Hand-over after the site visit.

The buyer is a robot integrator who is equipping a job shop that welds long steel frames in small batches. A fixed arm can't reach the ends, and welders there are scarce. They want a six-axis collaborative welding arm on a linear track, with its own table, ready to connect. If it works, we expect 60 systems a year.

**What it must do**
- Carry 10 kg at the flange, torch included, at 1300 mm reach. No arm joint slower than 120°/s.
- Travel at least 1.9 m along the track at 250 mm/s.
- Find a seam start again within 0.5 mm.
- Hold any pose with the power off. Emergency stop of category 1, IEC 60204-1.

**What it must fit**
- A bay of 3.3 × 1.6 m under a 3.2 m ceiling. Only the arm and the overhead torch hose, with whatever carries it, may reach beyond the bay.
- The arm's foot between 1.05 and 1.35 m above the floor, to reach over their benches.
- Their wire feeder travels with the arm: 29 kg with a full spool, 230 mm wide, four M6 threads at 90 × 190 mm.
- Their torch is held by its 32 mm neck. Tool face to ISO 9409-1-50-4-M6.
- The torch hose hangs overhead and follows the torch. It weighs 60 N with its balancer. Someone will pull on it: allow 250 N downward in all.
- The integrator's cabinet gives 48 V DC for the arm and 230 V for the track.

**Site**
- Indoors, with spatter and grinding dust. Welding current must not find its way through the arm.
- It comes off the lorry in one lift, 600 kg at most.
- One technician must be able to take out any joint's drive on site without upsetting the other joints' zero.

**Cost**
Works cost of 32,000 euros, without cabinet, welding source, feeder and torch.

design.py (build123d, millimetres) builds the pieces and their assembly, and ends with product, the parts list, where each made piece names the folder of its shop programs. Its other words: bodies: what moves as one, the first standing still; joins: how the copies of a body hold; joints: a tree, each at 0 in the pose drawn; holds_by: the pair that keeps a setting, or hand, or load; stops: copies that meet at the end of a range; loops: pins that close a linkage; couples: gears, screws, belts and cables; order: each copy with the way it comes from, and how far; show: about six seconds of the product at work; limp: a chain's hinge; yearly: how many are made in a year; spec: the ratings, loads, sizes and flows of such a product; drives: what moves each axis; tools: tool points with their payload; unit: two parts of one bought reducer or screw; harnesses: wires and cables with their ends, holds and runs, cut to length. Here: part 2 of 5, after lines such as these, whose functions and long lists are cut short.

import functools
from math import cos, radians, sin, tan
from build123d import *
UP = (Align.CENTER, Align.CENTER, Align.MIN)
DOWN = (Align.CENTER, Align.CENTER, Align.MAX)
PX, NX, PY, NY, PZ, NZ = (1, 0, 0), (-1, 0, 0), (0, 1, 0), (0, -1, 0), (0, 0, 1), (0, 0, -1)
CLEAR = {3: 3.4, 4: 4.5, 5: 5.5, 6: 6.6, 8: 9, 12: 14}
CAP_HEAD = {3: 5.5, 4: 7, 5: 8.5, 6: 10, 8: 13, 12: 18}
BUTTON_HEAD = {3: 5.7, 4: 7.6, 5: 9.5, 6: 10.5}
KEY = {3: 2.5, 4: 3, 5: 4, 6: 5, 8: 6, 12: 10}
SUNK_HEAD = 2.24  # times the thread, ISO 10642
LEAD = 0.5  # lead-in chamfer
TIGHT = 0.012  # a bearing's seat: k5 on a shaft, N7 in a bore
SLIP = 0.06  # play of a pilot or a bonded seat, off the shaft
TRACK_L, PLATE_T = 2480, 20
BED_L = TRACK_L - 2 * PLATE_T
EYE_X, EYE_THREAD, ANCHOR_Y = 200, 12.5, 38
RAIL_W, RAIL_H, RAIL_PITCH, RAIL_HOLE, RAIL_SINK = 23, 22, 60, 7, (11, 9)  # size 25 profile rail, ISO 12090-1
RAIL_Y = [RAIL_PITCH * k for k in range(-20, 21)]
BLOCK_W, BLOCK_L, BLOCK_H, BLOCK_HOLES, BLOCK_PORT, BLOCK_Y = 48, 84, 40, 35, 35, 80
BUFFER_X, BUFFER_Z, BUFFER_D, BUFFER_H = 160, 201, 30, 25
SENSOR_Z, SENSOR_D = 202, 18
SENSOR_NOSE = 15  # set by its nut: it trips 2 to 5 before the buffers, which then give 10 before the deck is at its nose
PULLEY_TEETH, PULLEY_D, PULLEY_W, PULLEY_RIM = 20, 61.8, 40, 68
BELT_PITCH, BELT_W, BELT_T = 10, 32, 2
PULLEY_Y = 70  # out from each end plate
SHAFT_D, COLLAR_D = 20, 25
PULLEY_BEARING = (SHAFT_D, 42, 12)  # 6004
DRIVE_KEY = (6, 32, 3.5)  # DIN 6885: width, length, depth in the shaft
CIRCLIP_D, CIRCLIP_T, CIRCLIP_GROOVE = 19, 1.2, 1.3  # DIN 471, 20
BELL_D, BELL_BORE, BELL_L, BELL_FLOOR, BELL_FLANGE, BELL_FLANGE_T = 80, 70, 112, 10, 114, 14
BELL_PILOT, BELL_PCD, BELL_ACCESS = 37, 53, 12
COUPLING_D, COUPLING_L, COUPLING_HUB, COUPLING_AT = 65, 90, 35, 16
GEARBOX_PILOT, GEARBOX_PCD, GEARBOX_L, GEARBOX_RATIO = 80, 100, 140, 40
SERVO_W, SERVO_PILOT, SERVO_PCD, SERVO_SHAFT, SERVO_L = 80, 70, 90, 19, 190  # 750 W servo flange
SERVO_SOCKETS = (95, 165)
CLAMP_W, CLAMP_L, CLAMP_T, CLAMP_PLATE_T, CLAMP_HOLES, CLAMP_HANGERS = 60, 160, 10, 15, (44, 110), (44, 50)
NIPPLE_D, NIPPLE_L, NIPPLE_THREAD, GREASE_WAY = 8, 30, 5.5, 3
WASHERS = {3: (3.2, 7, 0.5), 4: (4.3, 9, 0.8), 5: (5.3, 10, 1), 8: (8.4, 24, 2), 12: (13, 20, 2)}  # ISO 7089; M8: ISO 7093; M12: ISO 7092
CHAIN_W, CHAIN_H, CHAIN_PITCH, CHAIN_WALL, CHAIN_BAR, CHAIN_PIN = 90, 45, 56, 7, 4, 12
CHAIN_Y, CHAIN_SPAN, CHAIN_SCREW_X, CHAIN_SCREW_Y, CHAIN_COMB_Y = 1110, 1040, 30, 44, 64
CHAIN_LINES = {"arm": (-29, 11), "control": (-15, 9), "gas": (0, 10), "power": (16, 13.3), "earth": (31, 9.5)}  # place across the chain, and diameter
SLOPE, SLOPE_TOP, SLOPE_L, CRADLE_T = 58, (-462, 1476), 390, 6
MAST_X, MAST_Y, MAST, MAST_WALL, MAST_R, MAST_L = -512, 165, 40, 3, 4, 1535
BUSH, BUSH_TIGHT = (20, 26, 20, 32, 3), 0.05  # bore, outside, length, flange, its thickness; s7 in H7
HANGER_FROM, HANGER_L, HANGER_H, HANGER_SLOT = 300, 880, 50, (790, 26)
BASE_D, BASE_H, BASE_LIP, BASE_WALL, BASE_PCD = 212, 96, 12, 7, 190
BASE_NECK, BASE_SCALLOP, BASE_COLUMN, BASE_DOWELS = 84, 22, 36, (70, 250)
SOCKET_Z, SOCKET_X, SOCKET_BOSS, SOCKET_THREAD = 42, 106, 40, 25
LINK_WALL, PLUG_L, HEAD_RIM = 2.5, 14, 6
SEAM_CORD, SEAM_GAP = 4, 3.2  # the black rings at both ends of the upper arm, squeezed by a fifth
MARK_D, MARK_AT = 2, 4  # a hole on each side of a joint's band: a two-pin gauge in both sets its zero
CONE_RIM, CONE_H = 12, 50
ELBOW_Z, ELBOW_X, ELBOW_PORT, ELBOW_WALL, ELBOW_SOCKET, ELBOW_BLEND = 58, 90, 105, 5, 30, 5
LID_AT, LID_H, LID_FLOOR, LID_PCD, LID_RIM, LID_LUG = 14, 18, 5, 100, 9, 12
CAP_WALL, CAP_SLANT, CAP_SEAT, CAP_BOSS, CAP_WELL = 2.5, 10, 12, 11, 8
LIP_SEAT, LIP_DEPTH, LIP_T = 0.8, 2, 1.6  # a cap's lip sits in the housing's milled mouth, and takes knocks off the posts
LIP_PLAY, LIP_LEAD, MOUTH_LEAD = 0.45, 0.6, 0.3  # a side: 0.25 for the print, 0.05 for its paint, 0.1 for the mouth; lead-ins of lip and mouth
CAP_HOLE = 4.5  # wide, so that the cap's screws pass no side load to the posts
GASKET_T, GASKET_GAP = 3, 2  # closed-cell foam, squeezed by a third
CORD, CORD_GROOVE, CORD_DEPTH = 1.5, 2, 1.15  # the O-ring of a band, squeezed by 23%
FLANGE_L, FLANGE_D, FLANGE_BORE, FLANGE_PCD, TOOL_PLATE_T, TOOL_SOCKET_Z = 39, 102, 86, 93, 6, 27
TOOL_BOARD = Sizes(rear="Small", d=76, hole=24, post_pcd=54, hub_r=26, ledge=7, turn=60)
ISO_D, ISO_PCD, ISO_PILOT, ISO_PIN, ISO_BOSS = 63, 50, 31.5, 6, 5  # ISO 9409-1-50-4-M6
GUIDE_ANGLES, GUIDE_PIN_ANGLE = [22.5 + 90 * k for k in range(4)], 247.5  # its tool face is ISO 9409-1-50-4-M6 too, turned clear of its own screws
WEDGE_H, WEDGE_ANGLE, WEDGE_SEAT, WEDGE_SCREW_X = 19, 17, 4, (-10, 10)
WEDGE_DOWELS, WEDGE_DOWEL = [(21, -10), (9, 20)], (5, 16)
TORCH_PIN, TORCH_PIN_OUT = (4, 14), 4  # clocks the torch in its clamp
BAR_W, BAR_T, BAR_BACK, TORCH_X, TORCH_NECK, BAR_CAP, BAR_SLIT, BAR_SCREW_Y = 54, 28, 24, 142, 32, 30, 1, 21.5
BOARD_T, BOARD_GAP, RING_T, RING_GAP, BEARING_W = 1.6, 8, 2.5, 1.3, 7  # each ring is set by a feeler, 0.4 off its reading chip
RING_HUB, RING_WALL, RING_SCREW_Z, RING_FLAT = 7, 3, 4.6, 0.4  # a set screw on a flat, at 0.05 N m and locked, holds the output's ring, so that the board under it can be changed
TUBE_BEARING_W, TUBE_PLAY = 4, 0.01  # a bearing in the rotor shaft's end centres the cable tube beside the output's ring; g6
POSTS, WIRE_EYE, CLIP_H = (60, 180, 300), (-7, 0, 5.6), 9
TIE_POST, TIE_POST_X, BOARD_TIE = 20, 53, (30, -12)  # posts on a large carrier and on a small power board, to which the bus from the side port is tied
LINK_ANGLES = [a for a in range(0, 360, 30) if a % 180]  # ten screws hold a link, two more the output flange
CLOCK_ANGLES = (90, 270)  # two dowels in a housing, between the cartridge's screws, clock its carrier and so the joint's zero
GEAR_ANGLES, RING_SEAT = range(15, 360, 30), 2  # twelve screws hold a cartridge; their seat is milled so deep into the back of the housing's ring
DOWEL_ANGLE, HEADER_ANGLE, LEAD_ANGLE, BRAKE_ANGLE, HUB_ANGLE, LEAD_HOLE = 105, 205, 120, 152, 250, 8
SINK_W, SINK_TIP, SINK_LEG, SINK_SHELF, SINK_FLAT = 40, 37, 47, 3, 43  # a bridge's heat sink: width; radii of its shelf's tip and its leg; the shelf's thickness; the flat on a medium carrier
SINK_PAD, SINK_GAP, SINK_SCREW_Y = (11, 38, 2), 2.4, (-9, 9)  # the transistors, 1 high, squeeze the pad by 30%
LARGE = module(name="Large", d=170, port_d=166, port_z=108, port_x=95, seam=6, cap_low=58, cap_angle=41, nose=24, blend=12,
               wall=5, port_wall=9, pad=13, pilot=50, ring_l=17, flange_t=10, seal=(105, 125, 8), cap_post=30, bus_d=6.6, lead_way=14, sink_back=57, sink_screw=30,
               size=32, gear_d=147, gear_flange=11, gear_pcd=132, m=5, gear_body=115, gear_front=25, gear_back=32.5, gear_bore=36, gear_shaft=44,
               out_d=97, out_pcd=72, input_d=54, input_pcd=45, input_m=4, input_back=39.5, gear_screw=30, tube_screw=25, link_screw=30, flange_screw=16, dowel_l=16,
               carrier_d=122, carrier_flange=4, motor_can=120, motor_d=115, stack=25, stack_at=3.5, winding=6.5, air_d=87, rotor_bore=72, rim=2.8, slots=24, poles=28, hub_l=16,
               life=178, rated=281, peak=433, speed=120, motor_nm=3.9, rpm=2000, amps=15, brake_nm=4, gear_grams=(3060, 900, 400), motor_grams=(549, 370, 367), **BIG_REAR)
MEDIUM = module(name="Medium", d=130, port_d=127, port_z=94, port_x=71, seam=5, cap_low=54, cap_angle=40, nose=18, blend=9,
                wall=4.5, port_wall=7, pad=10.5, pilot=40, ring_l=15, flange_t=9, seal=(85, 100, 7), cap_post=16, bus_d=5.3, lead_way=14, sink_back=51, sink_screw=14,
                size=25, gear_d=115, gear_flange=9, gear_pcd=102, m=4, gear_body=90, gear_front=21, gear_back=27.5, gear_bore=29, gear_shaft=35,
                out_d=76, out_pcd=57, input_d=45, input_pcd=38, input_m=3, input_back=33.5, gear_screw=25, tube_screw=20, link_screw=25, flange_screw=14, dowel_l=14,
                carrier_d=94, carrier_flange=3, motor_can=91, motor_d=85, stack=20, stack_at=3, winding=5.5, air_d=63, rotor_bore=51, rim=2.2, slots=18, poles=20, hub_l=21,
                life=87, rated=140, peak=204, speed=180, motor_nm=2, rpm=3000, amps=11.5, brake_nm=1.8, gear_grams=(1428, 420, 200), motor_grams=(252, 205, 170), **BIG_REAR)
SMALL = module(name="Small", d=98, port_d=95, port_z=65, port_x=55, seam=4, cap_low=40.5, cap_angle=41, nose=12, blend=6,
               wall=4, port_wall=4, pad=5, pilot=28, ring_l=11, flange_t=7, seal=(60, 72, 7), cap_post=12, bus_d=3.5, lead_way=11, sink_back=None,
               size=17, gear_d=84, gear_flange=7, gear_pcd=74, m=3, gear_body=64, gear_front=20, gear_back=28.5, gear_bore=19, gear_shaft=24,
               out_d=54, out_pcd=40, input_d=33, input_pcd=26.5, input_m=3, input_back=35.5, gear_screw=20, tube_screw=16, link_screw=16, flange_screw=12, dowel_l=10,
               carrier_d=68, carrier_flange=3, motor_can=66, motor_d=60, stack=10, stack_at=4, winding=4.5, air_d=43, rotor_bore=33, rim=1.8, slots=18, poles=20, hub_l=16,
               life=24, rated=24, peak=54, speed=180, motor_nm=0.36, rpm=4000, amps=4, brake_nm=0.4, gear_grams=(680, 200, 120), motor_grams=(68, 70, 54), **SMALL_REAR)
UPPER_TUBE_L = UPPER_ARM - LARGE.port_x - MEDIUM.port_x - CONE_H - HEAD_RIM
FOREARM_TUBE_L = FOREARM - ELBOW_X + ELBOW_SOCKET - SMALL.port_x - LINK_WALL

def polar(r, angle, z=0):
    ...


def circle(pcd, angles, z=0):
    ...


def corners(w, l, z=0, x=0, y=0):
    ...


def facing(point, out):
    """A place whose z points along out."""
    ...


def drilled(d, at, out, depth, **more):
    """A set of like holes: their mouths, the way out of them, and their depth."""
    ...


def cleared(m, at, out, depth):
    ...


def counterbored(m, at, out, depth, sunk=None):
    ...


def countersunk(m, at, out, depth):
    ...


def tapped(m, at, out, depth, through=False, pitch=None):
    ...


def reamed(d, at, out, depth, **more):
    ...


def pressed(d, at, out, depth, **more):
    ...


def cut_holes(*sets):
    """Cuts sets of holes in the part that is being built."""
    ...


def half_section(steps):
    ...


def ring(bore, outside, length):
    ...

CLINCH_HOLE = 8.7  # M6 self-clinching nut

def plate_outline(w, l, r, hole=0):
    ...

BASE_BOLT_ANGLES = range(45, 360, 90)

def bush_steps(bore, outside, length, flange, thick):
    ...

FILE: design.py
def make_hanger_rail():
    with BuildPart() as rail:
        with BuildSketch() as outline:
            Rectangle(HANGER_L, HANGER_H, align=(Align.MIN, Align.MAX))
            fillet(outline.vertices().group_by(Axis.Y)[0], 15)
            with Locations((HANGER_L / 2, 2 - HANGER_H / 2)):
                SlotOverall(*HANGER_SLOT, mode=Mode.SUBTRACT)
        extrude(amount=CRADLE_T)
    return rail.part


# ======== Arm: housings and caps

def port(j):
    """The face of a housing's side port: z out of it, x toward the cap."""
    return Plane((j.port_x, 0, j.port_z), x_dir=PZ, z_dir=PX)


def cap_plane(j):
    return Plane(Pos(-j.d / 2, 0, j.cap_low) * Rot(0, -j.cap_angle, 0))


def pad_d(j):
    """The raised ring that a link's screws bear on; from M4 they have washers."""
    return j.out_pcd + (WASHERS[j.m][1] if j.m > 3 else CAP_HEAD[j.m]) + 1


def link_holes(j, face):
    """The screw and dowel holes of a face that takes a joint of size j."""
    def on_face(angles):
        return [tuple(face.from_local_coords(p)) for p in circle(j.out_pcd, angles)]

    return [cleared(j.m, on_face(LINK_ANGLES), tuple(face.z_dir), j.pad), reamed(j.m, on_face([DOWEL_ANGLE]), tuple(face.z_dir), j.pad)]


def zero_mark(face, d, z=-MARK_AT):
    return drilled(MARK_D, [tuple(face.from_local_coords((0, d / 2 + LEAD, z)))], tuple(face.y_dir), MARK_D, through=False, pointed=True)


def housing_marks(j):
    return [zero_mark(Plane.XY, j.d, j.seam + MARK_AT), zero_mark(port(j), j.port_d)]


def cut_link_face(j, face):
    with Locations(face):
        Cylinder(j.pilot / 2, j.pad, align=DOWN, mode=Mode.SUBTRACT)
        Cone(j.pilot / 2, j.pilot / 2 + LEAD, LEAD, align=DOWN, mode=Mode.SUBTRACT)
    cut_holes(*link_holes(j, face))


def cartridge_holes(j):
    """Their screws are driven through the cap's opening, so that the arm parts at any joint: the cartridge draws out whole, with its band, on the link that it turns.

    M5, M4 and M3 are drawn to 6, 4 and 2.4 kN: at most 180 MPa on the T6 casting, and 710, 365 and 160 N m by friction.
    """
    return cleared(j.m, circle(j.gear_pcd, GEAR_ANGLES, j.shoulder), NZ, j.ring_l - RING_SEAT)


def ring_seat_d(j):
    return j.gear_pcd + CAP_HEAD[j.m] + 1.5


@functools.cache
def joint_body(j, inset=0, past=20):
    """Barrel and side port, blended and closed by the slanted crown, inset from the skin; both run past their faces."""
    with BuildPart() as body:
        with Locations((0, 0, -past)):
            Cylinder(j.d / 2 - inset, j.length + 3 * past, align=UP, rotation=(0, 0, 180))
        split(bisect_by=Plane(Pos(0, 0, j.length) * Rot(0, -CAP_SLANT, 0)).offset(-inset), keep=Keep.BOTTOM)
        fillet(body.faces().sort_by(Axis.Z)[-1].edges(), j.nose - inset)
        with BuildSketch(port(j).offset(past)):
            Circle(j.port_d / 2 - inset)
        extrude(amount=-j.port_x - past)
        fillet(body.edges(Select.NEW), j.blend + inset)
    return body.part


@functools.cache
def housing_room(j):
    """The cored room behind the gear's ring."""
    with BuildPart() as room:
        add(joint_body(j, j.wall))
        split(bisect_by=Plane.XY.offset(j.ring_end))
        split(bisect_by=port(j).offset(-j.port_wall), keep=Keep.BOTTOM)
        floor, wall = room.faces().sort_by(Axis.Z)[0], room.faces().sort_by(Axis.X)[-1]
        fillet(list(dict.fromkeys(floor.edges() + wall.edges())), 2)
        with Locations(port(j)):
            Cone(pad_d(j) / 2, pad_d(j) / 2 + 2 * j.pad, j.pad, align=DOWN, mode=Mode.SUBTRACT)
    return room.part


def flat_section(body, plane):
    return plane.to_local_coords(split(body, plane, Keep.BOTTOM, mode=Mode.PRIVATE).faces().filter_by(plane).sort_by(SortBy.AREA)[-1])


def mouth(j, grow=0, points=48):
    """The milled outline of a housing's mouth, in the cap's plane."""
    cored = flat_section(housing_room(j), cap_plane(j)).outer_wire()
    spots = [(cored @ (k / points), (cored % (k / points)).cross(Vector(PZ))) for k in range(points)]
    out = 1 if spots[0][1].dot(spots[0][0] - cored.bounding_box().center()) > 0 else -1
    return Face(Wire(Edge.make_spline([p + side * out * (LIP_SEAT + grow) for p, side in spots[::out]], periodic=True)))


def mouth_plug(j, *levels):
    """A solid of the mouth's outline. Each level: its height over the cap's plane, and how far it is grown."""
    sections = [cap_plane(j).offset(z) * mouth(j, grow) for z, grow in levels]
    with BuildPart() as plug:
        loft(sections, ruled=True)
    return plug.part


@functools.cache
def housing(j):
    seat = mouth_plug(j, (-LIP_DEPTH - LEAD, 0), (-MOUTH_LEAD, 0), (MOUTH_LEAD, 2 * MOUTH_LEAD))
    with BuildPart() as part:
        add(joint_body(j))
        split(bisect_by=Plane.XY.offset(j.seam))
        split(bisect_by=port(j), keep=Keep.BOTTOM)
        split(bisect_by=cap_plane(j), keep=Keep.BOTTOM)
        add(housing_room(j), mode=Mode.SUBTRACT)
        with Locations(facing((0, 0, j.seam), NZ)):
            CounterSinkHole(j.gear_d / 2 + 0.5, j.gear_d / 2 + 0.5 + LEAD, j.shoulder - j.seam, 90)
            Hole(j.carrier_d / 2, j.ring_end - j.seam)
        with Locations(polar(j.carrier_d / 2, LEAD_ANGLE, j.shoulder)):  # passes the motor's leads as the cartridge goes in
            Cylinder(j.lead_way / 2, j.ring_l, align=UP, mode=Mode.SUBTRACT)
        with Locations((0, 0, j.ring_end - RING_SEAT)):  # seat for the heads of the cartridge's screws
            Cylinder(ring_seat_d(j) / 2, RING_SEAT, align=UP, mode=Mode.SUBTRACT)
        add(seat, mode=Mode.SUBTRACT)
        cut_holes(cartridge_holes(j), pressed(j.m, circle(j.gear_pcd, CLOCK_ANGLES, j.shoulder), NZ, j.ring_l - RING_SEAT), *housing_marks(j))
        cut_link_face(j, port(j))
    return part.part


CAP_FLOOR = 2  # under the heads of the cap's screws


def cap(j):
    rim, way_in = cap_plane(j).offset(GASKET_GAP), mouth(j, -LIP_PLAY - LIP_T)
    spigot = mouth_plug(j, (GASKET_GAP, -LIP_PLAY), (LIP_LEAD - LIP_DEPTH, -LIP_PLAY), (-LIP_DEPTH, -LIP_PLAY - LIP_LEAD))
    with BuildPart() as room:
        add(joint_body(j, CAP_WALL))
        split(bisect_by=port(j).offset(-CAP_WALL), keep=Keep.BOTTOM)
        split(bisect_by=rim.offset(LIP_T))
        extrude(rim * way_in, LIP_T, rim.z_dir)
        extrude(rim * way_in, GASKET_GAP + LIP_DEPTH, -rim.z_dir)
        with Locations(*circle(j.post_pcd, POSTS, j.post_end)):
            Cylinder(CAP_BOSS / 2, j.nose + CAP_SEAT, align=UP, mode=Mode.SUBTRACT)
    with BuildPart() as part:
        add(joint_body(j))
        split(bisect_by=port(j), keep=Keep.BOTTOM)
        split(bisect_by=rim)
        add(spigot)
        add(room.part, mode=Mode.SUBTRACT)
        with Locations(*circle(j.post_pcd, POSTS, j.post_end)):
            Cylinder(CAP_HOLE / 2, CAP_FLOOR, align=UP, mode=Mode.SUBTRACT)
            with Locations((0, 0, CAP_FLOOR)):
                Cylinder(CAP_WELL / 2, j.nose + CAP_SEAT, align=UP, mode=Mode.SUBTRACT)
    return part.part


def cap_rim(j):
    return cap_plane(j).to_local_coords(housing(j).faces().filter_by(cap_plane(j)).sort_by(SortBy.AREA)[-1])


def gasket(j):
    """Drawn at its free thickness; it lies on the housing's rim, within the cap's skin."""
    with BuildPart() as part:
        extrude(cap_rim(j) & flat_section(joint_body(j), cap_plane(j).offset(GASKET_GAP)), GASKET_T, dir=PZ)
    return part.part


# ======== Arm: base, tubes and elbow

BASE_FACE = Plane.XY.offset(BASE_H)
BASE_BOLTS = cleared(8, circle(BASE_PCD, BASE_BOLT_ANGLES), NZ, BASE_LIP)
BASE_PINS = drilled(8, circle(BASE_PCD, BASE_DOWELS), NZ, 10, through=False, ream=True, pointed=True)
BASE_SOCKET = tapped(SOCKET_THREAD, [(-SOCKET_X, 0, SOCKET_Z)], NX, 24, through=True, pitch=1.5)
BASE_POST, BASE_MARK = tapped(3, [(-LARGE.out_pcd / 2, 0, BASE_H - LARGE.pad)], NZ, 7.5), zero_mark(BASE_FACE, LARGE.d)
BASE_EARTH, BASE_LUG = tapped(4, [(LARGE.out_pcd / 2, 0, BASE_H - LARGE.pad)], NZ, 7.5), 1  # the arm's earth screw, on the turned and masked seat; thickness of its lug


def base_skin():
    with BuildPart() as skin:
        with BuildSketch(Plane.XZ) as flare:
            Polygon((0, 0), (BASE_D / 2, 0), (BASE_D / 2 - 0.5, BASE_LIP), (LARGE.d / 2 + 0.5, BASE_NECK), (LARGE.d / 2, BASE_H), (0, BASE_H), align=None)
            fillet(flare.vertices().filter_by_position(Axis.Y, BASE_LIP, BASE_NECK), 50)
        revolve(axis=Axis.Z)
        for x, grow in ((SOCKET_X, 0), (LARGE.d / 2 - 10, 8)):  # boss for the supply socket
            with BuildSketch(Plane.YZ.offset(-x)) as boss:
                Trapezoid(SOCKET_BOSS + 4 + 2 * grow, SOCKET_Z + SOCKET_BOSS / 2 + grow, 87, align=(Align.CENTER, Align.MIN))
                fillet(boss.vertices().group_by(Axis.Y)[-1], 14 + grow)
        loft()
    return skin.part


def base_room():
    roof = BASE_H - LARGE.port_wall
    with BuildPart() as room:
        with BuildSketch(Plane.XZ) as half:
            Polygon((0, 0), (BASE_D / 2 - BASE_WALL + 2, 0), (LARGE.d / 2 - BASE_WALL, roof), (pad_d(LARGE) / 2 + 8, roof),
                    (pad_d(LARGE) / 2, BASE_H - LARGE.pad), (0, BASE_H - LARGE.pad), align=None)
            fillet(half.vertices().group_by(Axis.Y)[-1].sort_by(Axis.X)[-1], 6)
        revolve(axis=Axis.Z)
        with Locations(*circle(BASE_PCD, BASE_BOLT_ANGLES)):  # columns behind the scallops
            Cone(BASE_COLUMN / 2 - 2, BASE_COLUMN / 2 + 2, BASE_H, align=UP, mode=Mode.SUBTRACT)
        with Locations(*circle(BASE_PCD, BASE_DOWELS)):
            Cone(10, 14, BASE_H, align=UP, mode=Mode.SUBTRACT)
    return room.part


def base_scallops():
    with BuildSketch(Plane.XY.offset(BASE_LIP)) as scallops:
        with PolarLocations(BASE_PCD / 2 + BASE_SCALLOP / 2 + 2, 4, BASE_BOLT_ANGLES[0]):
            SlotCenterToCenter(BASE_SCALLOP, BASE_SCALLOP)
    return scallops.sketch


def make_base():
    with BuildPart() as base:
        add(base_skin())
        add(base_room(), mode=Mode.SUBTRACT)
        extrude(base_scallops(), BASE_H, mode=Mode.SUBTRACT)
        cut_holes(BASE_BOLTS, BASE_PINS, BASE_SOCKET, BASE_POST, BASE_EARTH, BASE_MARK)
        cut_link_face(LARGE, BASE_FACE)
    return base.part


def seam_step(j):
    """The step in a tube's end that takes the black ring."""
    return [(j.port_d - 2 * SEAM_CORD, 0), (j.port_d - 2 * SEAM_CORD, SEAM_GAP)]


def tube_end(j, thick, rim):
    """The plug in a tube's end, from the face that meets a port of size j."""
    inside = j.port_d - 2 * LINK_WALL - 0.4
    return [(j.pilot - 8, -3, LEAD), (j.pilot - SLIP, -3, LEAD), (j.pilot - SLIP, 0), *rim, (inside, rim[-1][1]), (inside, thick, 1), (j.pilot - 8, thick, LEAD)]


def tube_end_holes(j, thick):
    return [tapped(j.m, circle(j.out_pcd, LINK_ANGLES), NZ, thick, through=True), pressed(j.m, circle(j.out_pcd, [DOWEL_ANGLE]), NZ, thick)]


ARM_FOOT = [(LARGE.pilot - 8, -3, LEAD), (LARGE.pilot - SLIP, -3, LEAD), (LARGE.pilot - SLIP, 0), *seam_step(LARGE), (LARGE.d, SEAM_GAP, 1), (LARGE.d, CONE_RIM), (MEDIUM.port_d + 2, CONE_H),
            (MEDIUM.port_d - 2 * LINK_WALL - 0.4, CONE_H), (MEDIUM.port_d - 2 * LINK_WALL - 0.4, CONE_H + 8, 1), (MEDIUM.port_d - 13, CONE_H + 8),
            (MEDIUM.port_d - 13, PLUG_L), (LARGE.pilot - 8, PLUG_L, LEAD)]
ARM_HEAD_L, FOREARM_END_L = 12, 9
ARM_HEAD = tube_end(MEDIUM, ARM_HEAD_L, [*seam_step(MEDIUM), (MEDIUM.port_d, SEAM_GAP, LEAD), (MEDIUM.port_d, HEAD_RIM)])
FOREARM_END = tube_end(SMALL, FOREARM_END_L, [(SMALL.port_d, 0, LEAD), (SMALL.port_d, LINK_WALL)])


def turned(steps, *holes):
    with BuildPart() as part:
        revolve(half_section(steps), Axis.Z)
        cut_holes(*holes)
    return part.part


def make_upper_arm_foot():
    return turned(ARM_FOOT, *tube_end_holes(LARGE, PLUG_L))


def make_upper_arm_head():
    return turned(ARM_HEAD, *tube_end_holes(MEDIUM, ARM_HEAD_L))


def make_forearm_end():
    return turned(FOREARM_END, *tube_end_holes(SMALL, FOREARM_END_L))


def make_upper_arm_tube():
    return ring(MEDIUM.port_d - 2 * LINK_WALL, MEDIUM.port_d, UPPER_TUBE_L)


ELBOW_FACE = Plane((0, 0, 0), x_dir=PX, z_dir=NZ)
ELBOW_SEAT = Plane((ELBOW_X - ELBOW_SOCKET, 0, ELBOW_Z), x_dir=PZ, z_dir=PX)
LID_PLANE = Plane(Pos(0, 0, ELBOW_Z) * Rot(0, -45, 0)).offset(LID_AT)
FOREARM_SCREWS = range(45, 360, 90)  # they clock the bonded tube
FOREARM_HOLES = [tapped(3, [polar(SMALL.port_d / 2, a, ELBOW_SOCKET - 10)], polar(1, a), LINK_WALL + 1, through=True) for a in FOREARM_SCREWS]
ELBOW_HOLES = [countersunk(3, [tuple(ELBOW_SEAT.from_local_coords(polar(ELBOW_PORT / 2, a, ELBOW_SOCKET - 10)))],
                           tuple(ELBOW_SEAT.from_local_coords(polar(1, a)) - ELBOW_SEAT.origin), ELBOW_WALL + 1) for a in FOREARM_SCREWS]
ELBOW_POST = tapped(3, [(MEDIUM.out_pcd / 2, 0, 0)], NZ, MEDIUM.pad, through=True)
ELBOW_MARK = zero_mark(Plane.XY, MEDIUM.port_d, MARK_AT)  # meets the housing's hole with the arm straight, in the middle of the elbow's range
LID_THREADS = tapped(3, [tuple(LID_PLANE.from_local_coords(p)) for p in circle(LID_PCD, (0, 120, 240))], tuple(LID_PLANE.z_dir), 6)


def make_forearm_tube():
    with BuildPart() as tube:
        add(ring(SMALL.port_d - 2 * LINK_WALL, SMALL.port_d, FOREARM_TUBE_L))
        cut_holes(*FOREARM_HOLES)
    return tube.part


@functools.cache
def elbow_body(inset=0, port_inset=0, past=20):
    """A barrel with a round end, blended into the forearm's socket; both run past their faces."""
    r = MEDIUM.port_d / 2 - inset
    with BuildPart() as body:
        with BuildSketch(Plane.XZ):
            with BuildLine():
                Polyline((0, ELBOW_Z + r), (0, -past), (-r, -past), (-r, ELBOW_Z))
                CenterArc((0, ELBOW_Z), r, 90, 90)
            make_face()
        revolve(axis=Axis.Z)
        with BuildSketch(ELBOW_SEAT.offset(ELBOW_SOCKET + past)):
            Circle(ELBOW_PORT / 2 - port_inset)
        extrude(amount=-ELBOW_X - past)
        fillet(body.edges(Select.NEW), ELBOW_BLEND + inset)
    return body.part


def elbow_room():
    with BuildPart() as room:
        add(elbow_body(ELBOW_WALL, ELBOW_WALL + 2))
        split(bisect_by=Plane.XY.offset(MEDIUM.port_wall))
        fillet(room.faces().sort_by(Axis.Z)[0].edges(), 2)
        Cone(pad_d(MEDIUM) / 2 + 2 * MEDIUM.pad, pad_d(MEDIUM) / 2, MEDIUM.pad, align=UP, mode=Mode.SUBTRACT)
        with BuildSketch(LID_PLANE):  # lugs for the lid's screws
            with PolarLocations(LID_PCD / 2 + LID_LUG, 3):
                SlotCenterToCenter(2 * LID_LUG, LID_LUG)
        extrude(amount=LID_RIM + 2, both=True, mode=Mode.SUBTRACT)
    return room.part


def make_elbow():
    with BuildPart() as elbow:
        add(elbow_body())
        split(bisect_by=Plane.XY)
        split(bisect_by=Plane.YZ.offset(ELBOW_X), keep=Keep.BOTTOM)
        split(bisect_by=LID_PLANE, keep=Keep.BOTTOM)
        add(elbow_room(), mode=Mode.SUBTRACT)
        with Locations(ELBOW_SEAT.offset(ELBOW_SOCKET)):
            CounterSinkHole(SMALL.port_d / 2 + 0.1, SMALL.port_d / 2 + 0.1 + LEAD, ELBOW_SOCKET, 90)
        cut_link_face(MEDIUM, ELBOW_FACE)
        cut_holes(LID_THREADS, ELBOW_POST, ELBOW_MARK, *ELBOW_HOLES)
    return elbow.part


def make_elbow_lid():
    """Built where it sits on the elbow: the elbow's own skin, ended by a flat crown."""
    with BuildPart() as room:
        add(elbow_body(CAP_WALL, CAP_WALL))
        split(bisect_by=LID_PLANE.offset(LID_H - CAP_WALL), keep=Keep.BOTTOM)
        with Locations(*[facing(p, LID_THREADS.out) for p in LID_THREADS.at]):
            Cylinder(CAP_BOSS / 2, LID_H, align=UP, mode=Mode.SUBTRACT)
    with BuildPart() as lid:
        add(elbow_body())
        split(bisect_by=LID_PLANE.offset(GASKET_GAP))
        split(bisect_by=LID_PLANE.offset(LID_H), keep=Keep.BOTTOM)
        add(room.part, mode=Mode.SUBTRACT)
        with Locations(*[facing(p, LID_THREADS.out) for p in LID_THREADS.at]):
            Cylinder(CAP_BOSS / 2 - 1, GASKET_GAP, align=UP)  # feet that set the gasket's squeeze
            with Locations((0, 0, LID_H)):
                CounterBoreHole(CLEAR[3] / 2, CAP_WELL / 2, LID_H - LID_FLOOR, LID_H)
    return lid.part


def make_elbow_gasket():
    with BuildPart() as part:
        extrude(flat_section(elbow_body(), LID_PLANE.offset(GASKET_GAP)) - flat_section(elbow_body(ELBOW_WALL, ELBOW_WALL + 2), LID_PLANE), GASKET_T, dir=PZ)
    return part.part


# ======== Arm: the cartridge of a joint

def carrier_steps(j):
    seat = j.motor_d + SLIP
    rim = j.motor_d - 2 * j.rim + 1.6
    throat = [(seat, j.gear_end + 1, LEAD), (j.gear_body + SLIP, j.gear_end + 1)] if j.motor_d < j.gear_body else []
    return [(j.gear_body + SLIP, j.seat, LEAD), (j.gear_d, j.seat), (j.gear_d, j.shoulder, LEAD), (j.carrier_d - SLIP, j.shoulder), (j.carrier_d - SLIP, j.gear_end + 4, LEAD),
            (j.motor_can, j.gear_end + 4), (j.motor_can, j.carrier_end, LEAD), (j.bearing, j.carrier_end, LEAD), (j.bearing, j.wall_start + 1), (j.bearing - 3, j.wall_start + 1),
            (j.bearing - 3, j.wall_start), (rim, j.wall_start), (rim, j.stack_end), (seat, j.stack_end), *throat]


def carrier_holes(j):
    return [cleared(j.m, circle(j.gear_pcd, GEAR_ANGLES, j.seat), NZ, j.carrier_flange), reamed(j.m, circle(j.gear_pcd, CLOCK_ANGLES, j.seat), NZ, j.carrier_flange),
            tapped(3, circle(j.post_pcd, POSTS, j.carrier_end), PZ, 5), *[tapped(3, [(TIE_POST_X, 0, j.carrier_end)], PZ, BEARING_W + 1, through=True)] * (j is LARGE),
            drilled(LEAD_HOLE, [polar(j.motor_can / 2, LEAD_ANGLE, j.stack_end + j.winding / 2)], polar(1, LEAD_ANGLE), (j.motor_can - j.motor_d) / 2 + 3)]


SINK_TURN = Rot(0, 0, LEAD_ANGLE)  # the bridge lies under the motor's socket


def sink_holes(j):
    """A large sink stands on its carrier's end. A medium carrier is no wider than its brake, so that sink lies on a flat at its side."""
    if j is LARGE:
        top = j.power_z - SINK_GAP
        return counterbored(3, [((SINK_LEG + j.sink_back) / 2, y, top) for y in SINK_SCREW_Y], PZ, top - j.carrier_end, 5)
    return cleared(3, [(j.sink_back, y, (j.wall_start + j.carrier_end) / 2) for y in SINK_SCREW_Y], PX, j.sink_back - SINK_FLAT)


def sink_threads(j):
    holes, turn = sink_holes(j), Plane(SINK_TURN)
    return tapped(3, [tuple(turn.from_local_coords(Vector(p) - Vector(holes.out) * holes.depth)) for p in holes.at], tuple(turn.from_local_coords(holes.out)), BEARING_W + 1, through=j is LARGE)


def carrier(j):
    with BuildPart() as can:
        add(turned(carrier_steps(j), *carrier_holes(j)))
        if j is MEDIUM:
            with Locations(SINK_TURN * Pos(SINK_FLAT, 0, j.wall_start)):
                Box(SINK_W, SINK_W, SINK_W, align=(Align.MIN, Align.CENTER, Align.MIN), mode=Mode.SUBTRACT)
        if j.sink_back:
            cut_holes(sink_threads(j))
    return can.part


def heat_sink(j):
    """Its shelf reaches in between the boards, and leads the bridge's heat past the brake into the carrier.

    At 15 A the bridge loses 6.4 W: 9 K in the sink and its seat, 10 K in the pad and 19 K in the transistors' cases.
    """
    top = j.power_z - SINK_GAP
    toe = j.carrier_end - LEAD
    foot = [(SINK_LEG, j.carrier_end)] if j is LARGE else [(SINK_LEG, toe), (SINK_FLAT, toe), (SINK_FLAT, j.wall_start)]
    with BuildPart() as sink:
        with BuildSketch(Plane.XZ) as profile:
            Polygon((j.sink_back, top), (SINK_TIP, top), (SINK_TIP, top - SINK_SHELF), (SINK_LEG, top - SINK_SHELF), *foot, (j.sink_back, foot[-1][1]), align=None)
            fillet(profile.vertices().group_by(Axis.X)[-1], LEAD)  # tumbled round: the motor's PTFE leads pass here
        extrude(amount=SINK_W / 2, both=True)
        cut_holes(sink_holes(j))
    return sink.part


def rotor_shaft_steps(j):
    collar, seat, rotor_start = j.rotor_bore + 5, j.rotor_bore - SLIP, j.stack_start - 2
    return [(j.input_d + 0.02, j.input_end - 4, LEAD), (collar, j.input_end - 4, LEAD), (collar, rotor_start), (seat, rotor_start), (seat, j.hub_end, LEAD), (j.tail + TIGHT, j.hub_end),
            (j.tail + TIGHT, j.shaft_end, 0.2), (j.tube_bearing - TIGHT, j.shaft_end, 0.2), (j.tube_bearing - TIGHT, j.shaft_end - TUBE_BEARING_W),
            (j.tube_bearing - 1.5, j.shaft_end - TUBE_BEARING_W), (j.tail_bore, j.shaft_end - TUBE_BEARING_W - LEAD), (j.tail_bore, j.input_end), (j.input_d + 0.02, j.input_end)]


def rotor_screws(j):
    return cleared(j.input_m, circle(j.input_pcd, range(0, 360, 60), j.input_end), NZ, j.hub_l)


def rotor_shaft(j):
    with BuildPart() as shaft:
        add(turned(rotor_shaft_steps(j), rotor_screws(j)))
        with Locations((0, 0, j.key_z)):  # the key that drives the brake's hub
            add(make_key(j.tail, *j.key), mode=Mode.SUBTRACT)
    return shaft.part


def output_flange_steps(j):
    return [(j.tube_bore, -3, 1), (j.pilot - SLIP, -3, LEAD), (j.pilot - SLIP, 0), (j.seal[0], 0, 0.8), (j.seal[0], j.flange_t + 2.5), (j.out_d + SLIP, j.flange_t + 2.5, LEAD),
            (j.out_d + SLIP, j.flange_t), (j.gear_shaft + 3, j.flange_t), (j.gear_shaft + 3, j.flange_t - 1.5), (j.tube, j.flange_t - 1.5, 0.3), (j.tube, -1), (j.tube_bore, -1)]


def output_flange_holes(j):
    return [cleared(j.m, circle(j.out_pcd, LINK_ANGLES), NZ, j.flange_t), countersunk(j.m, circle(j.out_pcd, (0, 180)), NZ, j.flange_t),
            pressed(j.m, circle(j.out_pcd, [DOWEL_ANGLE]), NZ, j.flange_t)]


def output_flange(j):
    return turned(output_flange_steps(j), *output_flange_holes(j))


def cable_tube_steps(j):
    journal = j.shaft_end - 2 * TUBE_BEARING_W
    return [(j.tube_bore, -1), (j.tube - SLIP, -1, 0.3), (j.tube - SLIP, journal - 1), (j.tube - TUBE_PLAY, journal), (j.tube - TUBE_PLAY, j.tube_end, 0.3), (j.tube_bore, j.tube_end, LEAD)]


def cable_tube(j):
    with BuildPart() as tube:
        add(turned(cable_tube_steps(j)))
        with Locations((j.tube / 2 - RING_FLAT, 0, j.output_ring_z + RING_T)):
            Box(1, j.tube, RING_HUB, align=(Align.MIN, Align.CENTER, Align.MIN), mode=Mode.SUBTRACT)
    return tube.part


def band_steps(j):
    _, outside, width = j.seal
    plug, back = j.gear_d + 1.08, width + 2.5
    return [(outside, LEAD, LEAD), (j.d - 1, LEAD, LEAD), (j.d - 1, j.seam), (plug, j.seam), (plug, back, LEAD), (outside - 5, back), (outside - 5, width + 1), (outside, width + 1)]


def band(j):
    with BuildPart() as part:
        add(turned(band_steps(j)))
        with Locations((0, 0, j.seam + 1)):  # the O-ring seals the band, and grips when the plastic shrinks in the cold
            add(ring(j.gear_d + 1 - 2 * CORD_DEPTH, j.d, CORD_GROOVE), mode=Mode.SUBTRACT)
    return part.part


def control_board(j):
    with BuildPart() as board:
        with BuildSketch():
            Circle(j.control_d / 2)
            Circle(j.tube / 2 + 1, mode=Mode.SUBTRACT)
            with Locations(*circle(j.post_pcd, POSTS)):
                Circle(1.6, mode=Mode.SUBTRACT)
        extrude(amount=BOARD_T)
    return board.part


def board_flat(j):
    """Wires from the side port pass this flat."""
    return j.power_d / 2 - 5


def power_board_posts(j):
    return circle(j.post_pcd, POSTS) + [(*BOARD_TIE, 0)] * (j is SMALL)


def power_board(j):
    with BuildPart() as board:
        with BuildSketch():
            Circle(j.power_d / 2)
            split(bisect_by=Plane.YZ.offset(board_flat(j)), keep=Keep.BOTTOM)
            Circle(j.power_hole / 2, mode=Mode.SUBTRACT)
            if j.rear == "Small":
                with Locations(polar(j.socket_r + 1.7, 0), polar(j.socket_r + 0.3, LEAD_ANGLE), polar(j.hub_r - 1.7, HUB_ANGLE)):
                    Circle(1.5, mode=Mode.SUBTRACT)  # pegs of the Molex Micro-Fit sockets
            with Locations(*power_board_posts(j)):
                Circle(1.6, mode=Mode.SUBTRACT)
        extrude(amount=BOARD_T)
    return board.part

def make_tool_board():
    with BuildPart() as board:
        with BuildSketch():
            Circle(TOOL_BOARD.d / 2)
            Circle(TOOL_BOARD.hole / 2, mode=Mode.SUBTRACT)
            with Locations(polar(TOOL_BOARD.hub_r - 1.7, HUB_ANGLE)):
                Circle(1.5, mode=Mode.SUBTRACT)  # peg of the Molex Micro-Fit socket
            with Locations(*circle(TOOL_BOARD.post_pcd, POSTS)):
                Circle(1.6, mode=Mode.SUBTRACT)
        extrude(amount=BOARD_T)
    return board.part


def make_large_housing():
    return housing(LARGE)


def make_large_cap():
    return cap(LARGE)


def make_large_gasket():
    return gasket(LARGE)


def make_large_band():
    return band(LARGE)


def make_large_carrier():
    return carrier(LARGE)


def make_large_heat_sink():
    return heat_sink(LARGE)


def make_large_rotor_shaft():
    return rotor_shaft(LARGE)


def make_large_output_flange():
    return output_flange(LARGE)


def make_large_cable_tube():
    return cable_tube(LARGE)


def make_large_control_board():
    return control_board(LARGE)


def make_large_power_board():
    return power_board(LARGE)


def make_medium_housing():
    return housing(MEDIUM)


def make_medium_cap():
    return cap(MEDIUM)


def make_medium_gasket():
    return gasket(MEDIUM)


def make_medium_band():
    return band(MEDIUM)


def make_medium_carrier():
    return carrier(MEDIUM)


def make_medium_heat_sink():
    return heat_sink(MEDIUM)


def make_medium_rotor_shaft():
    return rotor_shaft(MEDIUM)


def make_medium_output_flange():
    return output_flange(MEDIUM)


def make_medium_cable_tube():
    return cable_tube(MEDIUM)


def make_medium_power_board():
    return power_board(MEDIUM)


def make_small_housing():
    return housing(SMALL)


def make_small_cap():
    return cap(SMALL)


def make_small_gasket():
    return gasket(SMALL)


def make_small_band():
    return band(SMALL)


def make_small_carrier():
    return carrier(SMALL)


def make_small_rotor_shaft():
    return rotor_shaft(SMALL)


def make_small_output_flange():
    return output_flange(SMALL)


def make_small_cable_tube():
    return cable_tube(SMALL)


def make_small_control_board():
    return control_board(SMALL)


def make_small_power_board():
    return power_board(SMALL)


# ======== Tool flange and torch holder

FLANGE_FACE = Plane((0, 0, 0), x_dir=PX, z_dir=NZ)
FLANGE_BODY = [(SMALL.pilot, 0, LEAD), (SMALL.d - 2, 0, 1), (FLANGE_D, FLANGE_L - 20), (FLANGE_D, FLANGE_L, LEAD), (FLANGE_BORE, FLANGE_L, LEAD),
               (FLANGE_BORE, TOOL_BOARD.ledge), (pad_d(SMALL), TOOL_BOARD.ledge), (pad_d(SMALL), SMALL.pad), (SMALL.pilot, SMALL.pad)]
FLANGE_THREADS = tapped(3, circle(FLANGE_PCD, range(30, 360, 60), FLANGE_L), PZ, 8)
FLANGE_POSTS = tapped(3, circle(TOOL_BOARD.post_pcd, [a + TOOL_BOARD.turn for a in POSTS]), NZ, TOOL_BOARD.ledge, through=True)
FLANGE_MARK = zero_mark(FLANGE_FACE, SMALL.d - 1)
TOOL_SOCKET = tapped(8, [(-FLANGE_D / 2, 0, TOOL_SOCKET_Z)], NX, (FLANGE_D - FLANGE_BORE) / 2 + 1, through=True, pitch=1)
PLATE_FACE = TOOL_PLATE_T + ISO_BOSS
TOOL_PLATE = [(0, -3), (FLANGE_BORE - SLIP, -3, LEAD), (FLANGE_BORE - SLIP, 0), (FLANGE_D, 0), (FLANGE_D, TOOL_PLATE_T, 1), (ISO_D, TOOL_PLATE_T), (ISO_D, PLATE_FACE, LEAD),
              (ISO_PILOT, PLATE_FACE, LEAD), (ISO_PILOT, PLATE_FACE - 6), (0, PLATE_FACE - 6)]
TOOL_PLATE_SCREWS = counterbored(3, circle(FLANGE_PCD, range(30, 360, 60), TOOL_PLATE_T), PZ, TOOL_PLATE_T)
TOOL_PLATE_HOLES = [TOOL_PLATE_SCREWS, tapped(6, circle(ISO_PCD, range(45, 360, 90), PLATE_FACE), PZ, PLATE_FACE + 3, through=True),
                    reamed(ISO_PIN, circle(ISO_PCD, [0], PLATE_FACE), PZ, 7, through=False)]
WEDGE_PLANE = Plane(Pos(0, 0, WEDGE_H) * Rot(0, -WEDGE_ANGLE, 0))
WEDGE_BLANK = [(0, -3), (ISO_PILOT - SLIP, -3, LEAD), (ISO_PILOT - SLIP, 0), (ISO_D + 5, 0, LEAD), (ISO_D + 5, WEDGE_H + 11), (0, WEDGE_H + 11)]
WEDGE_BOLTS = counterbored(6, circle(ISO_PCD, GUIDE_ANGLES, WEDGE_H + 11), PZ, WEDGE_H + 11, WEDGE_H + 11 - WEDGE_SEAT)
WEDGE_ISO_PIN = pressed(ISO_PIN, circle(ISO_PCD, [GUIDE_PIN_ANGLE]), NZ, ISO_PIN, through=False)
WEDGE_THREADS = tapped(6, [tuple(WEDGE_PLANE.from_local_coords((x, 0))) for x in WEDGE_SCREW_X], tuple(WEDGE_PLANE.z_dir), 12)
WEDGE_PINS = pressed(WEDGE_DOWEL[0], [tuple(WEDGE_PLANE.from_local_coords(p)) for p in WEDGE_DOWELS], WEDGE_THREADS.out, WEDGE_DOWEL[1] / 2, through=False)


def make_flange_body():
    return turned(FLANGE_BODY, *link_holes(SMALL, FLANGE_FACE), FLANGE_THREADS, FLANGE_POSTS, FLANGE_MARK, TOOL_SOCKET)


def make_tool_plate():
    return turned(TOOL_PLATE, *TOOL_PLATE_HOLES)


def make_torch_wedge():
    with BuildPart() as wedge:
        add(turned(WEDGE_BLANK, WEDGE_BOLTS, WEDGE_ISO_PIN))
        split(bisect_by=WEDGE_PLANE, keep=Keep.BOTTOM)
        cut_holes(WEDGE_THREADS, WEDGE_PINS)
    return wedge.part


BAR_END = TORCH_X - BAR_SLIT / 2
BAR_BOLTS = counterbored(6, [(x, 0, BAR_T) for x in WEDGE_SCREW_X], PZ, BAR_T, 8)
BAR_PINS = reamed(WEDGE_DOWEL[0], [(*p, BAR_T) for p in WEDGE_DOWELS], PZ, BAR_T)
TORCH_PIN_X = TORCH_X - TORCH_NECK / 2 + TORCH_PIN_OUT - TORCH_PIN[1]
BAR_TORCH_PIN = pressed(TORCH_PIN[0], [(TORCH_PIN_X + TORCH_PIN[1], 0, BAR_T / 2)], PX, TORCH_PIN[1], through=False, pointed=True)
BAR_THREADS = tapped(5, [(BAR_END, y, BAR_T / 2) for y in (-BAR_SCREW_Y, BAR_SCREW_Y)], PX, 13)
CLAMP_BOLTS = cleared(5, [(BAR_CAP - 10, y, BAR_T / 2) for y in (-BAR_SCREW_Y, BAR_SCREW_Y)], PX, BAR_CAP - 10)


def make_torch_bar():
    with BuildPart() as bar:
        with Locations((-BAR_BACK, 0)):
            Box(BAR_BACK + BAR_END, BAR_W, BAR_T, align=(Align.MIN, Align.CENTER, Align.MIN))
        with Locations((TORCH_X, 0)):
            Hole(TORCH_NECK / 2)
        cut_holes(BAR_BOLTS, BAR_PINS, BAR_THREADS, BAR_TORCH_PIN)
    return bar.part


def make_torch_clamp():
    with BuildPart() as clamp:
        with Locations((BAR_SLIT / 2, 0)):
            Box(BAR_CAP - 10 - BAR_SLIT / 2, BAR_W, BAR_T, align=(Align.MIN, Align.CENTER, Align.MIN))
        Hole(TORCH_NECK / 2)
        cut_holes(CLAMP_BOLTS)
    return clamp.part


# ======== Bought: standard parts

def cut_socket(af, top, depth):
    with BuildSketch(Plane.XY.offset(top)) as hexagon:
        RegularPolygon(af / 2, 6, major_radius=False)
    extrude(hexagon.sketch, -depth, mode=Mode.SUBTRACT)


def hexagon_bar(af, length):
    with BuildPart() as bar:
        with BuildSketch():
            RegularPolygon(af / 2, 6, major_radius=False, rotation=30)
        extrude(amount=length)
    return bar.part


def make_cap_screw(m, length):
    with BuildPart() as screw:
        Cylinder(CAP_HEAD[m] / 2, m, align=UP)
        Cylinder(m / 2, length, align=DOWN)
        cut_socket(KEY[m], m, 0.55 * m)
    return screw.part


def make_washer_screw(m, length):
    """A cap screw with a captive hardened washer, from the washer's face."""
    _, outside, thick = WASHERS[m]
    with BuildPart() as screw:
        Cylinder(outside / 2, thick, align=UP)
        with Locations((0, 0, thick)):
            add(make_cap_screw(m, length))
    return screw.part


def make_button_screw(m, length):
    head, high = BUTTON_HEAD[m], 0.55 * m
    with BuildPart() as screw:
        revolve(half_section([(0, -length), (m, -length), (m, 0), (head, 0), (0.9 * head, 0.4 * high), (0.5 * head, high), (0, high)]), Axis.Z)
        cut_socket(0.62 * m, high, 0.3 * m)
    return screw.part


def make_sunk_screw(m, length):
    with BuildPart() as screw:
        revolve(half_section([(0, -length), (m, -length), (m, (1 - SUNK_HEAD) * m / 2), (SUNK_HEAD * m, 0), (0, 0)]), Axis.Z)
        cut_socket(0.62 * m, 0, 0.44 * m)
    return screw.part


def make_dowel(d, length):
    return turned([(0, 0), (d, 0, 0.1 * d), (d, length, 0.1 * d), (0, length)])


def make_nut(m, af, high):
    with BuildPart() as nut:
        add(hexagon_bar(af, high))
        Hole(m / 2)
    return nut.part


def make_washer(m):
    return ring(*WASHERS[m])


def make_set_screw():
    with BuildPart() as screw:
        Cylinder(1.5, RING_WALL, align=DOWN)
        cut_socket(1.5, 0, 1.2)
    return screw.part


def make_o_ring(j):
    with BuildPart() as seal:
        Torus((j.gear_d + 1 - CORD) / 2, CORD / 2)
    return seal.part


def make_seam_ring(j):
    with BuildPart() as seal:
        Torus((j.port_d - SEAM_CORD) / 2, SEAM_CORD / 2)
    return seal.part


def make_grease_nipple():  # DIN 71412 head
    with BuildPart() as nipple:
        add(turned([(0, -NIPPLE_THREAD), (NIPPLE_D, -NIPPLE_THREAD), (NIPPLE_D, NIPPLE_L - 8), (5, NIPPLE_L - 6), (5, NIPPLE_L - 4.5), (6.5, NIPPLE_L - 3.5), (6.5, NIPPLE_L - 2.5), (3, NIPPLE_L), (0, NIPPLE_L)]))
        add(hexagon_bar(10, NIPPLE_L - 12))
    return nipple.part


def make_dome_nut():
    with BuildPart() as nut:
        Cylinder(6.15, 16, align=UP)
        fillet(nut.edges().sort_by(Axis.Z)[-1], 6)
        add(hexagon_bar(13, 6.4))
        Cylinder(4, 9.6, align=UP, mode=Mode.SUBTRACT)
    return nut.part


def make_clinch_nut():
    return turned([(6, -0.9), (CLINCH_HOLE, -0.9), (CLINCH_HOLE, 0), (11, 0), (11, 4), (6, 4)])


def make_standoff(length):
    with BuildPart() as post:
        add(hexagon_bar(5.5, length))
        Cylinder(1.5, 6, align=DOWN)
        with Locations((0, 0, length)):
            Hole(1.5, 6)
    return post.part


def make_eye_nut():  # DIN 582 M12
    with BuildPart() as eye:
        Cone(15, 10, EYE_THREAD, align=UP)
        with Locations((0, 0, 27)):
            Torus(21, 6, rotation=(90, 0, 0))
        Cylinder(6, EYE_THREAD + 6, align=UP, mode=Mode.SUBTRACT)
    return eye.part


def make_buffer():
    return turned([(0, 2), (BUFFER_D, 2), (BUFFER_D, BUFFER_H, 2), (0, BUFFER_H)])


def make_buffer_stud():
    return turned([(0, -PLATE_T - 8), (8, -PLATE_T - 8), (8, 0), (BUFFER_D, 0), (BUFFER_D, 2), (0, 2)])


def make_inner_ring(bore, outside, width):
    return ring(bore, bore + 0.32 * (outside - bore), width)


def make_outer_ring(bore, outside, width):
    """With its balls and seals."""
    race, seal = bore + 0.32 * (outside - bore) + 0.2, outside - 0.32 * (outside - bore)
    return turned([(race, 0.3), (seal, 0.3), (seal, 0), (outside, 0), (outside, width), (seal, width), (seal, width - 0.3), (race, width - 0.3)])


def make_circlip():
    with BuildPart() as clip:
        add(ring(CIRCLIP_D, CIRCLIP_D + 5, CIRCLIP_T))
        Box(CIRCLIP_D, 3, 2 * CIRCLIP_T, align=(Align.MIN, Align.CENTER, Align.CENTER), mode=Mode.SUBTRACT)
    return clip.part


def make_key(shaft, width, length, depth):  # DIN 6885 A
    with BuildPart() as key:
        with BuildSketch(Plane.YZ.offset(shaft / 2 - depth)):
            SlotOverall(length, width, rotation=90)
        extrude(amount=width)
    return key.part


def make_bush():
    bore, outside, length, flange, thick = BUSH
    return turned(bush_steps(bore, outside + BUSH_TIGHT, length - thick, flange, thick))


def make_tube_plug():
    inside = MAST - 2 * MAST_WALL
    with BuildPart() as plug:
        extrude(plate_outline(MAST, MAST, MAST_R), -4)
        extrude(plate_outline(inside - 4, inside - 4, 1), 12)
        for z in (3, 7, 11):  # its ribs, as they lie in the tube
            extrude(Pos(0, 0, z) * plate_outline(inside, inside, 2), 1)
    return plug.part


# ======== Bought: track units

RAIL_HOLES = drilled(RAIL_HOLE, [(0, y, RAIL_H) for y in RAIL_Y], PZ, RAIL_H, bore=RAIL_SINK)


def rail_section(play):
    with BuildSketch(Plane.XZ) as section:
        Rectangle(RAIL_W + 2 * play, RAIL_H + play, align=(Align.CENTER, Align.MIN))
        with Locations((-RAIL_W / 2 - play, RAIL_H / 2), (RAIL_W / 2 + play, RAIL_H / 2)):  # ball tracks
            Rectangle(5, 5, rotation=45, mode=Mode.SUBTRACT)
    return section.sketch


def make_rail():
    with BuildPart() as rail:
        extrude(rail_section(0), BED_L / 2 - 1, both=True)
        cut_holes(RAIL_HOLES)
    return rail.part


BLOCK_THREADS = tapped(6, corners(BLOCK_HOLES, BLOCK_HOLES, BLOCK_H), PZ, 8, through=True)
BELT_THREADS = tapped(6, corners(*CLAMP_HOLES), PZ, CLAMP_PLATE_T, through=True)


def make_guide_block():
    with BuildPart() as block:
        with Locations((0, 0, BLOCK_H)):
            Box(BLOCK_W, 58, BLOCK_H - 5.5, align=DOWN)
        with Locations((0, 0, BLOCK_H - 1)):
            Box(BLOCK_W - 1, BLOCK_L, BLOCK_H - 7, align=DOWN)  # end caps
            with GridLocations(0, 2 * BLOCK_PORT, 1, 2):
                add(ring(GREASE_WAY, 7, 1))  # grease ports, with their sealing rings
        extrude(rail_section(0.04), BLOCK_L, both=True, mode=Mode.SUBTRACT)
        cut_holes(BLOCK_THREADS)
    return block.part


def make_belt():
    with BuildPart() as belt:
        with BuildSketch(Plane.YZ):
            SlotCenterToCenter(TRACK_L + 2 * PULLEY_Y, PULLEY_D + 2 * BELT_T)
            SlotCenterToCenter(TRACK_L + 2 * PULLEY_Y, PULLEY_D, mode=Mode.SUBTRACT)
        extrude(amount=BELT_W / 2, both=True)
    return belt.part


def make_belt_clamp():
    with BuildPart() as plate:
        Box(CLAMP_W, CLAMP_L, CLAMP_PLATE_T, align=DOWN)
        with GridLocations(0, BELT_PITCH, 1, 15):
            Box(CLAMP_W, BELT_PITCH / 2, 2.5, align=DOWN, mode=Mode.SUBTRACT)
        cut_holes(BELT_THREADS)
    return plate.part


def pulley():
    with BuildPart() as wheel:
        with BuildSketch():
            Circle(PULLEY_D / 2)
            with PolarLocations(PULLEY_D / 2, PULLEY_TEETH):
                Trapezoid(9.6, 5, 65, rotation=90, mode=Mode.SUBTRACT)
        extrude(amount=PULLEY_W / 2, both=True)
        with Locations((0, 0, PULLEY_W / 2 - 1), (0, 0, 1 - PULLEY_W / 2)):
            Cylinder(PULLEY_RIM / 2, 2)
    return wheel.part


def make_drive_pulley():
    width, _, depth = DRIVE_KEY
    with BuildPart() as wheel:
        add(pulley())
        Hole(SHAFT_D / 2)
        Box(SHAFT_D / 2 + width - depth + 0.3, width, PULLEY_W, align=(Align.MIN, Align.CENTER, Align.CENTER), mode=Mode.SUBTRACT)
    return wheel.part


def make_idler_pulley():
    with BuildPart() as wheel:
        add(pulley())
        Hole(BELL_PILOT / 2)
        with Locations((0, 0, PULLEY_W / 2), (0, 0, -PULLEY_W / 2)):
            Cylinder((PULLEY_BEARING[1] - TIGHT) / 2, 2 * PULLEY_BEARING[2], mode=Mode.SUBTRACT)
    return wheel.part


def make_coupling():
    return turned([(SHAFT_D, 0, LEAD), (COUPLING_D, 0, 1), (COUPLING_D, COUPLING_HUB), (COUPLING_D - 2, COUPLING_HUB), (COUPLING_D - 2, COUPLING_L - COUPLING_HUB),
                   (COUPLING_D, COUPLING_L - COUPLING_HUB), (COUPLING_D, COUPLING_L, 1), (SHAFT_D, COUPLING_L, LEAD)])


GEARBOX_BOLTS = cleared(6, circle(GEARBOX_PCD, range(0, 360, 90), 10), PZ, 10)
GEARBOX_THREADS = tapped(5, circle(SERVO_PCD, range(45, 360, 90), GEARBOX_L), PZ, 14, through=True)
SERVO_BOLTS = cleared(5, circle(SERVO_PCD, range(45, 360, 90), 8), PZ, 8)


def make_gearbox():
    with BuildPart() as case:
        with Locations((0, 0, -3)):
            Cylinder(GEARBOX_PILOT / 2, GEARBOX_L, align=UP)
        Cylinder(BELL_FLANGE / 2, GEARBOX_BOLTS.depth, align=UP)
        with Locations((0, 0, GEARBOX_L)):
            Box(SERVO_W, SERVO_W, 30, align=DOWN)
            CounterBoreHole(15.05, SERVO_PILOT / 2, 4)
        cut_holes(GEARBOX_BOLTS, GEARBOX_THREADS)
    return case.part


def make_gearbox_output():
    return turned([(0, -40), (SHAFT_D, -40, LEAD), (SHAFT_D, -3), (30, -3), (30, 70), (0, 70)])


def make_gearbox_input():
    return turned([(0, 70.5), (30, 70.5), (30, GEARBOX_L - 6), (SERVO_SHAFT, GEARBOX_L - 6), (SERVO_SHAFT, GEARBOX_L - 37), (0, GEARBOX_L - 37)])


def make_servo():
    with BuildPart() as case:
        with BuildSketch():
            RectangleRounded(SERVO_W, SERVO_W, 4)
            with Locations(*corners(SERVO_W, SERVO_W)):
                RectangleRounded(28, 28, 5, mode=Mode.SUBTRACT)
        extrude(amount=SERVO_L)
        extrude(plate_outline(SERVO_W, SERVO_W, 4), 8)
        Cylinder(SERVO_PILOT / 2, 3, align=DOWN)
        with Locations(*[(SERVO_W / 2, 0, z) for z in SERVO_SOCKETS]):
            Box(44, 36, 28)  # sockets for power and encoder
        Hole(SERVO_SHAFT / 2 + 0.05, 120)
        cut_holes(SERVO_BOLTS)
    return case.part


def make_servo_shaft():
    return turned([(0, -35), (SERVO_SHAFT, -35, LEAD), (SERVO_SHAFT, 119.9), (0, 119.9)])


def make_home_switch():
    return turned([(0, -PLATE_T - SENSOR_NOSE), (SENSOR_D, -PLATE_T - SENSOR_NOSE), (SENSOR_D, 14), (12, 18), (12, 36), (0, 36)])


def make_round_plug(d, length, pin):
    """A screw-locked cable plug, from its mouth; it goes 8 over its socket."""
    return turned([(pin, 0), (d, 0, LEAD), (d, 0.3 * length), (d - 2, 0.32 * length), (d, 0.34 * length), (d, 0.7 * length), (0.65 * d, length), (0, length), (0, 8), (pin, 8)])


CHAIN_BOLTS = countersunk(6, [(x, CHAIN_SCREW_Y, CHAIN_BAR - CHAIN_H / 2) for x in (-CHAIN_SCREW_X, CHAIN_SCREW_X)], PZ, CHAIN_BAR)


def chain_sides(eye, pin):
    """Two side plates, halved where they lap: outside with an eye at one y, inside with a pin at another."""
    inner, lap = CHAIN_W / 2 - CHAIN_WALL, CHAIN_WALL / 2 + 0.1
    ends = [CHAIN_PITCH if y is None else y for y in (eye, pin)]
    with BuildPart() as sides:
        with BuildSketch(Plane.YZ.offset(inner)):
            with Locations((sum(ends) / 2, 0)):
                SlotCenterToCenter(CHAIN_PITCH, CHAIN_H)
        extrude(amount=CHAIN_WALL)
        if eye is not None:
            with Locations(facing((inner, eye, 0), NX)):
                CounterBoreHole(CHAIN_PIN / 2 + 0.1, CHAIN_H / 2 + 3, lap, CHAIN_WALL)
        if pin is not None:
            with Locations(facing((CHAIN_W / 2, pin, 0), NX)):
                add(ring(CHAIN_PIN, CHAIN_H + 6, lap), mode=Mode.SUBTRACT)
        mirror(about=Plane.YZ)
    return sides.part


def make_chain_link():
    with BuildPart() as link:
        add(chain_sides(0, -CHAIN_PITCH))
        for side, length in ((-1, CHAIN_PITCH - 4), (1, CHAIN_PITCH - 16)):  # cross bars, outside and inside the bend
            with Locations((0, -CHAIN_PITCH / 2, side * (CHAIN_H - CHAIN_BAR) / 2)):
                Box(CHAIN_W - 2 * CHAIN_WALL - 0.4, length, CHAIN_BAR)
                Box(CHAIN_W, 16, CHAIN_BAR)
    return link.part


def chain_bracket(eye, pin):
    with BuildPart() as bracket:
        add(chain_sides(eye, pin))
        with Locations((0, CHAIN_SCREW_Y + 4, -CHAIN_H / 2)):
            Box(CHAIN_W - CHAIN_WALL, 42, CHAIN_BAR, align=UP)
        with BuildSketch(Plane.XZ.offset(-CHAIN_COMB_Y)):  # strain relief
            Rectangle(CHAIN_W - CHAIN_WALL, CHAIN_H - CHAIN_BAR)
            for x, d in CHAIN_LINES.values():
                with Locations((x, 0)):
                    Circle(d / 2, mode=Mode.SUBTRACT)
        extrude(amount=5, both=True)
        cut_holes(CHAIN_BOLTS)
    return bracket.part


def make_chain_anchor():
    return chain_bracket(None, 0)


def make_chain_driver():
    return chain_bracket(0, None)


# ======== Bought: joint units

def gear_threads(j):
    return tapped(j.m, circle(j.gear_pcd, GEAR_ANGLES, j.seat), PZ, j.gear_flange, through=True)


def make_gear_housing(j):
    front = j.flange_t + 3
    steps = [(j.out_d + 0.2, front), (j.gear_body, front, 0.8), (j.gear_body, j.seat - j.gear_flange), (j.gear_d, j.seat - j.gear_flange), (j.gear_d, j.seat), (j.gear_body, j.seat),
             (j.gear_body, j.gear_end, 0.8), (j.gear_shaft + 0.2, j.gear_end), (j.gear_shaft + 0.2, j.seat - 2), (j.out_d + 0.2, j.seat - 2)]
    return turned(steps, gear_threads(j))


def output_threads(j):
    return tapped(j.m, circle(j.out_pcd, range(0, 360, 30), j.flange_t), NZ, 1.5 * j.m + 1, through=True)


def input_threads(j):
    return tapped(j.input_m, rotor_screws(j).at, PZ, 5.5, through=True)


def make_gear_output(j):
    return turned([(j.gear_shaft + 0.9, j.flange_t), (j.out_d, j.flange_t, LEAD), (j.out_d, j.seat - 2.1), (j.gear_shaft + 0.9, j.seat - 2.1)], output_threads(j))


def make_gear_input(j):
    return turned([(j.gear_bore, j.flange_t - 1), (j.gear_shaft, j.flange_t - 1, LEAD), (j.gear_shaft, j.gear_end + 0.4), (j.input_d, j.gear_end + 0.4),
                   (j.input_d, j.input_end, 0.3), (j.gear_bore, j.input_end)], input_threads(j))


def make_stator(j):
    with BuildPart() as stack:
        with BuildSketch(Plane.XY.offset(j.stack_start)):
            Circle(j.motor_d / 2)
            Circle(j.air_d / 2, mode=Mode.SUBTRACT)
            with PolarLocations(j.air_d / 2, j.slots):
                Rectangle(2.4, 1.2, mode=Mode.SUBTRACT)
        extrude(amount=j.stack)
    return stack.part


def make_windings(j):
    with BuildPart() as coils:
        with Locations((0, 0, j.stack_start - j.winding), (0, 0, j.stack_end)):
            add(ring(j.air_d + 2.6, j.motor_d - 2 * j.rim, j.winding))
    return coils.part
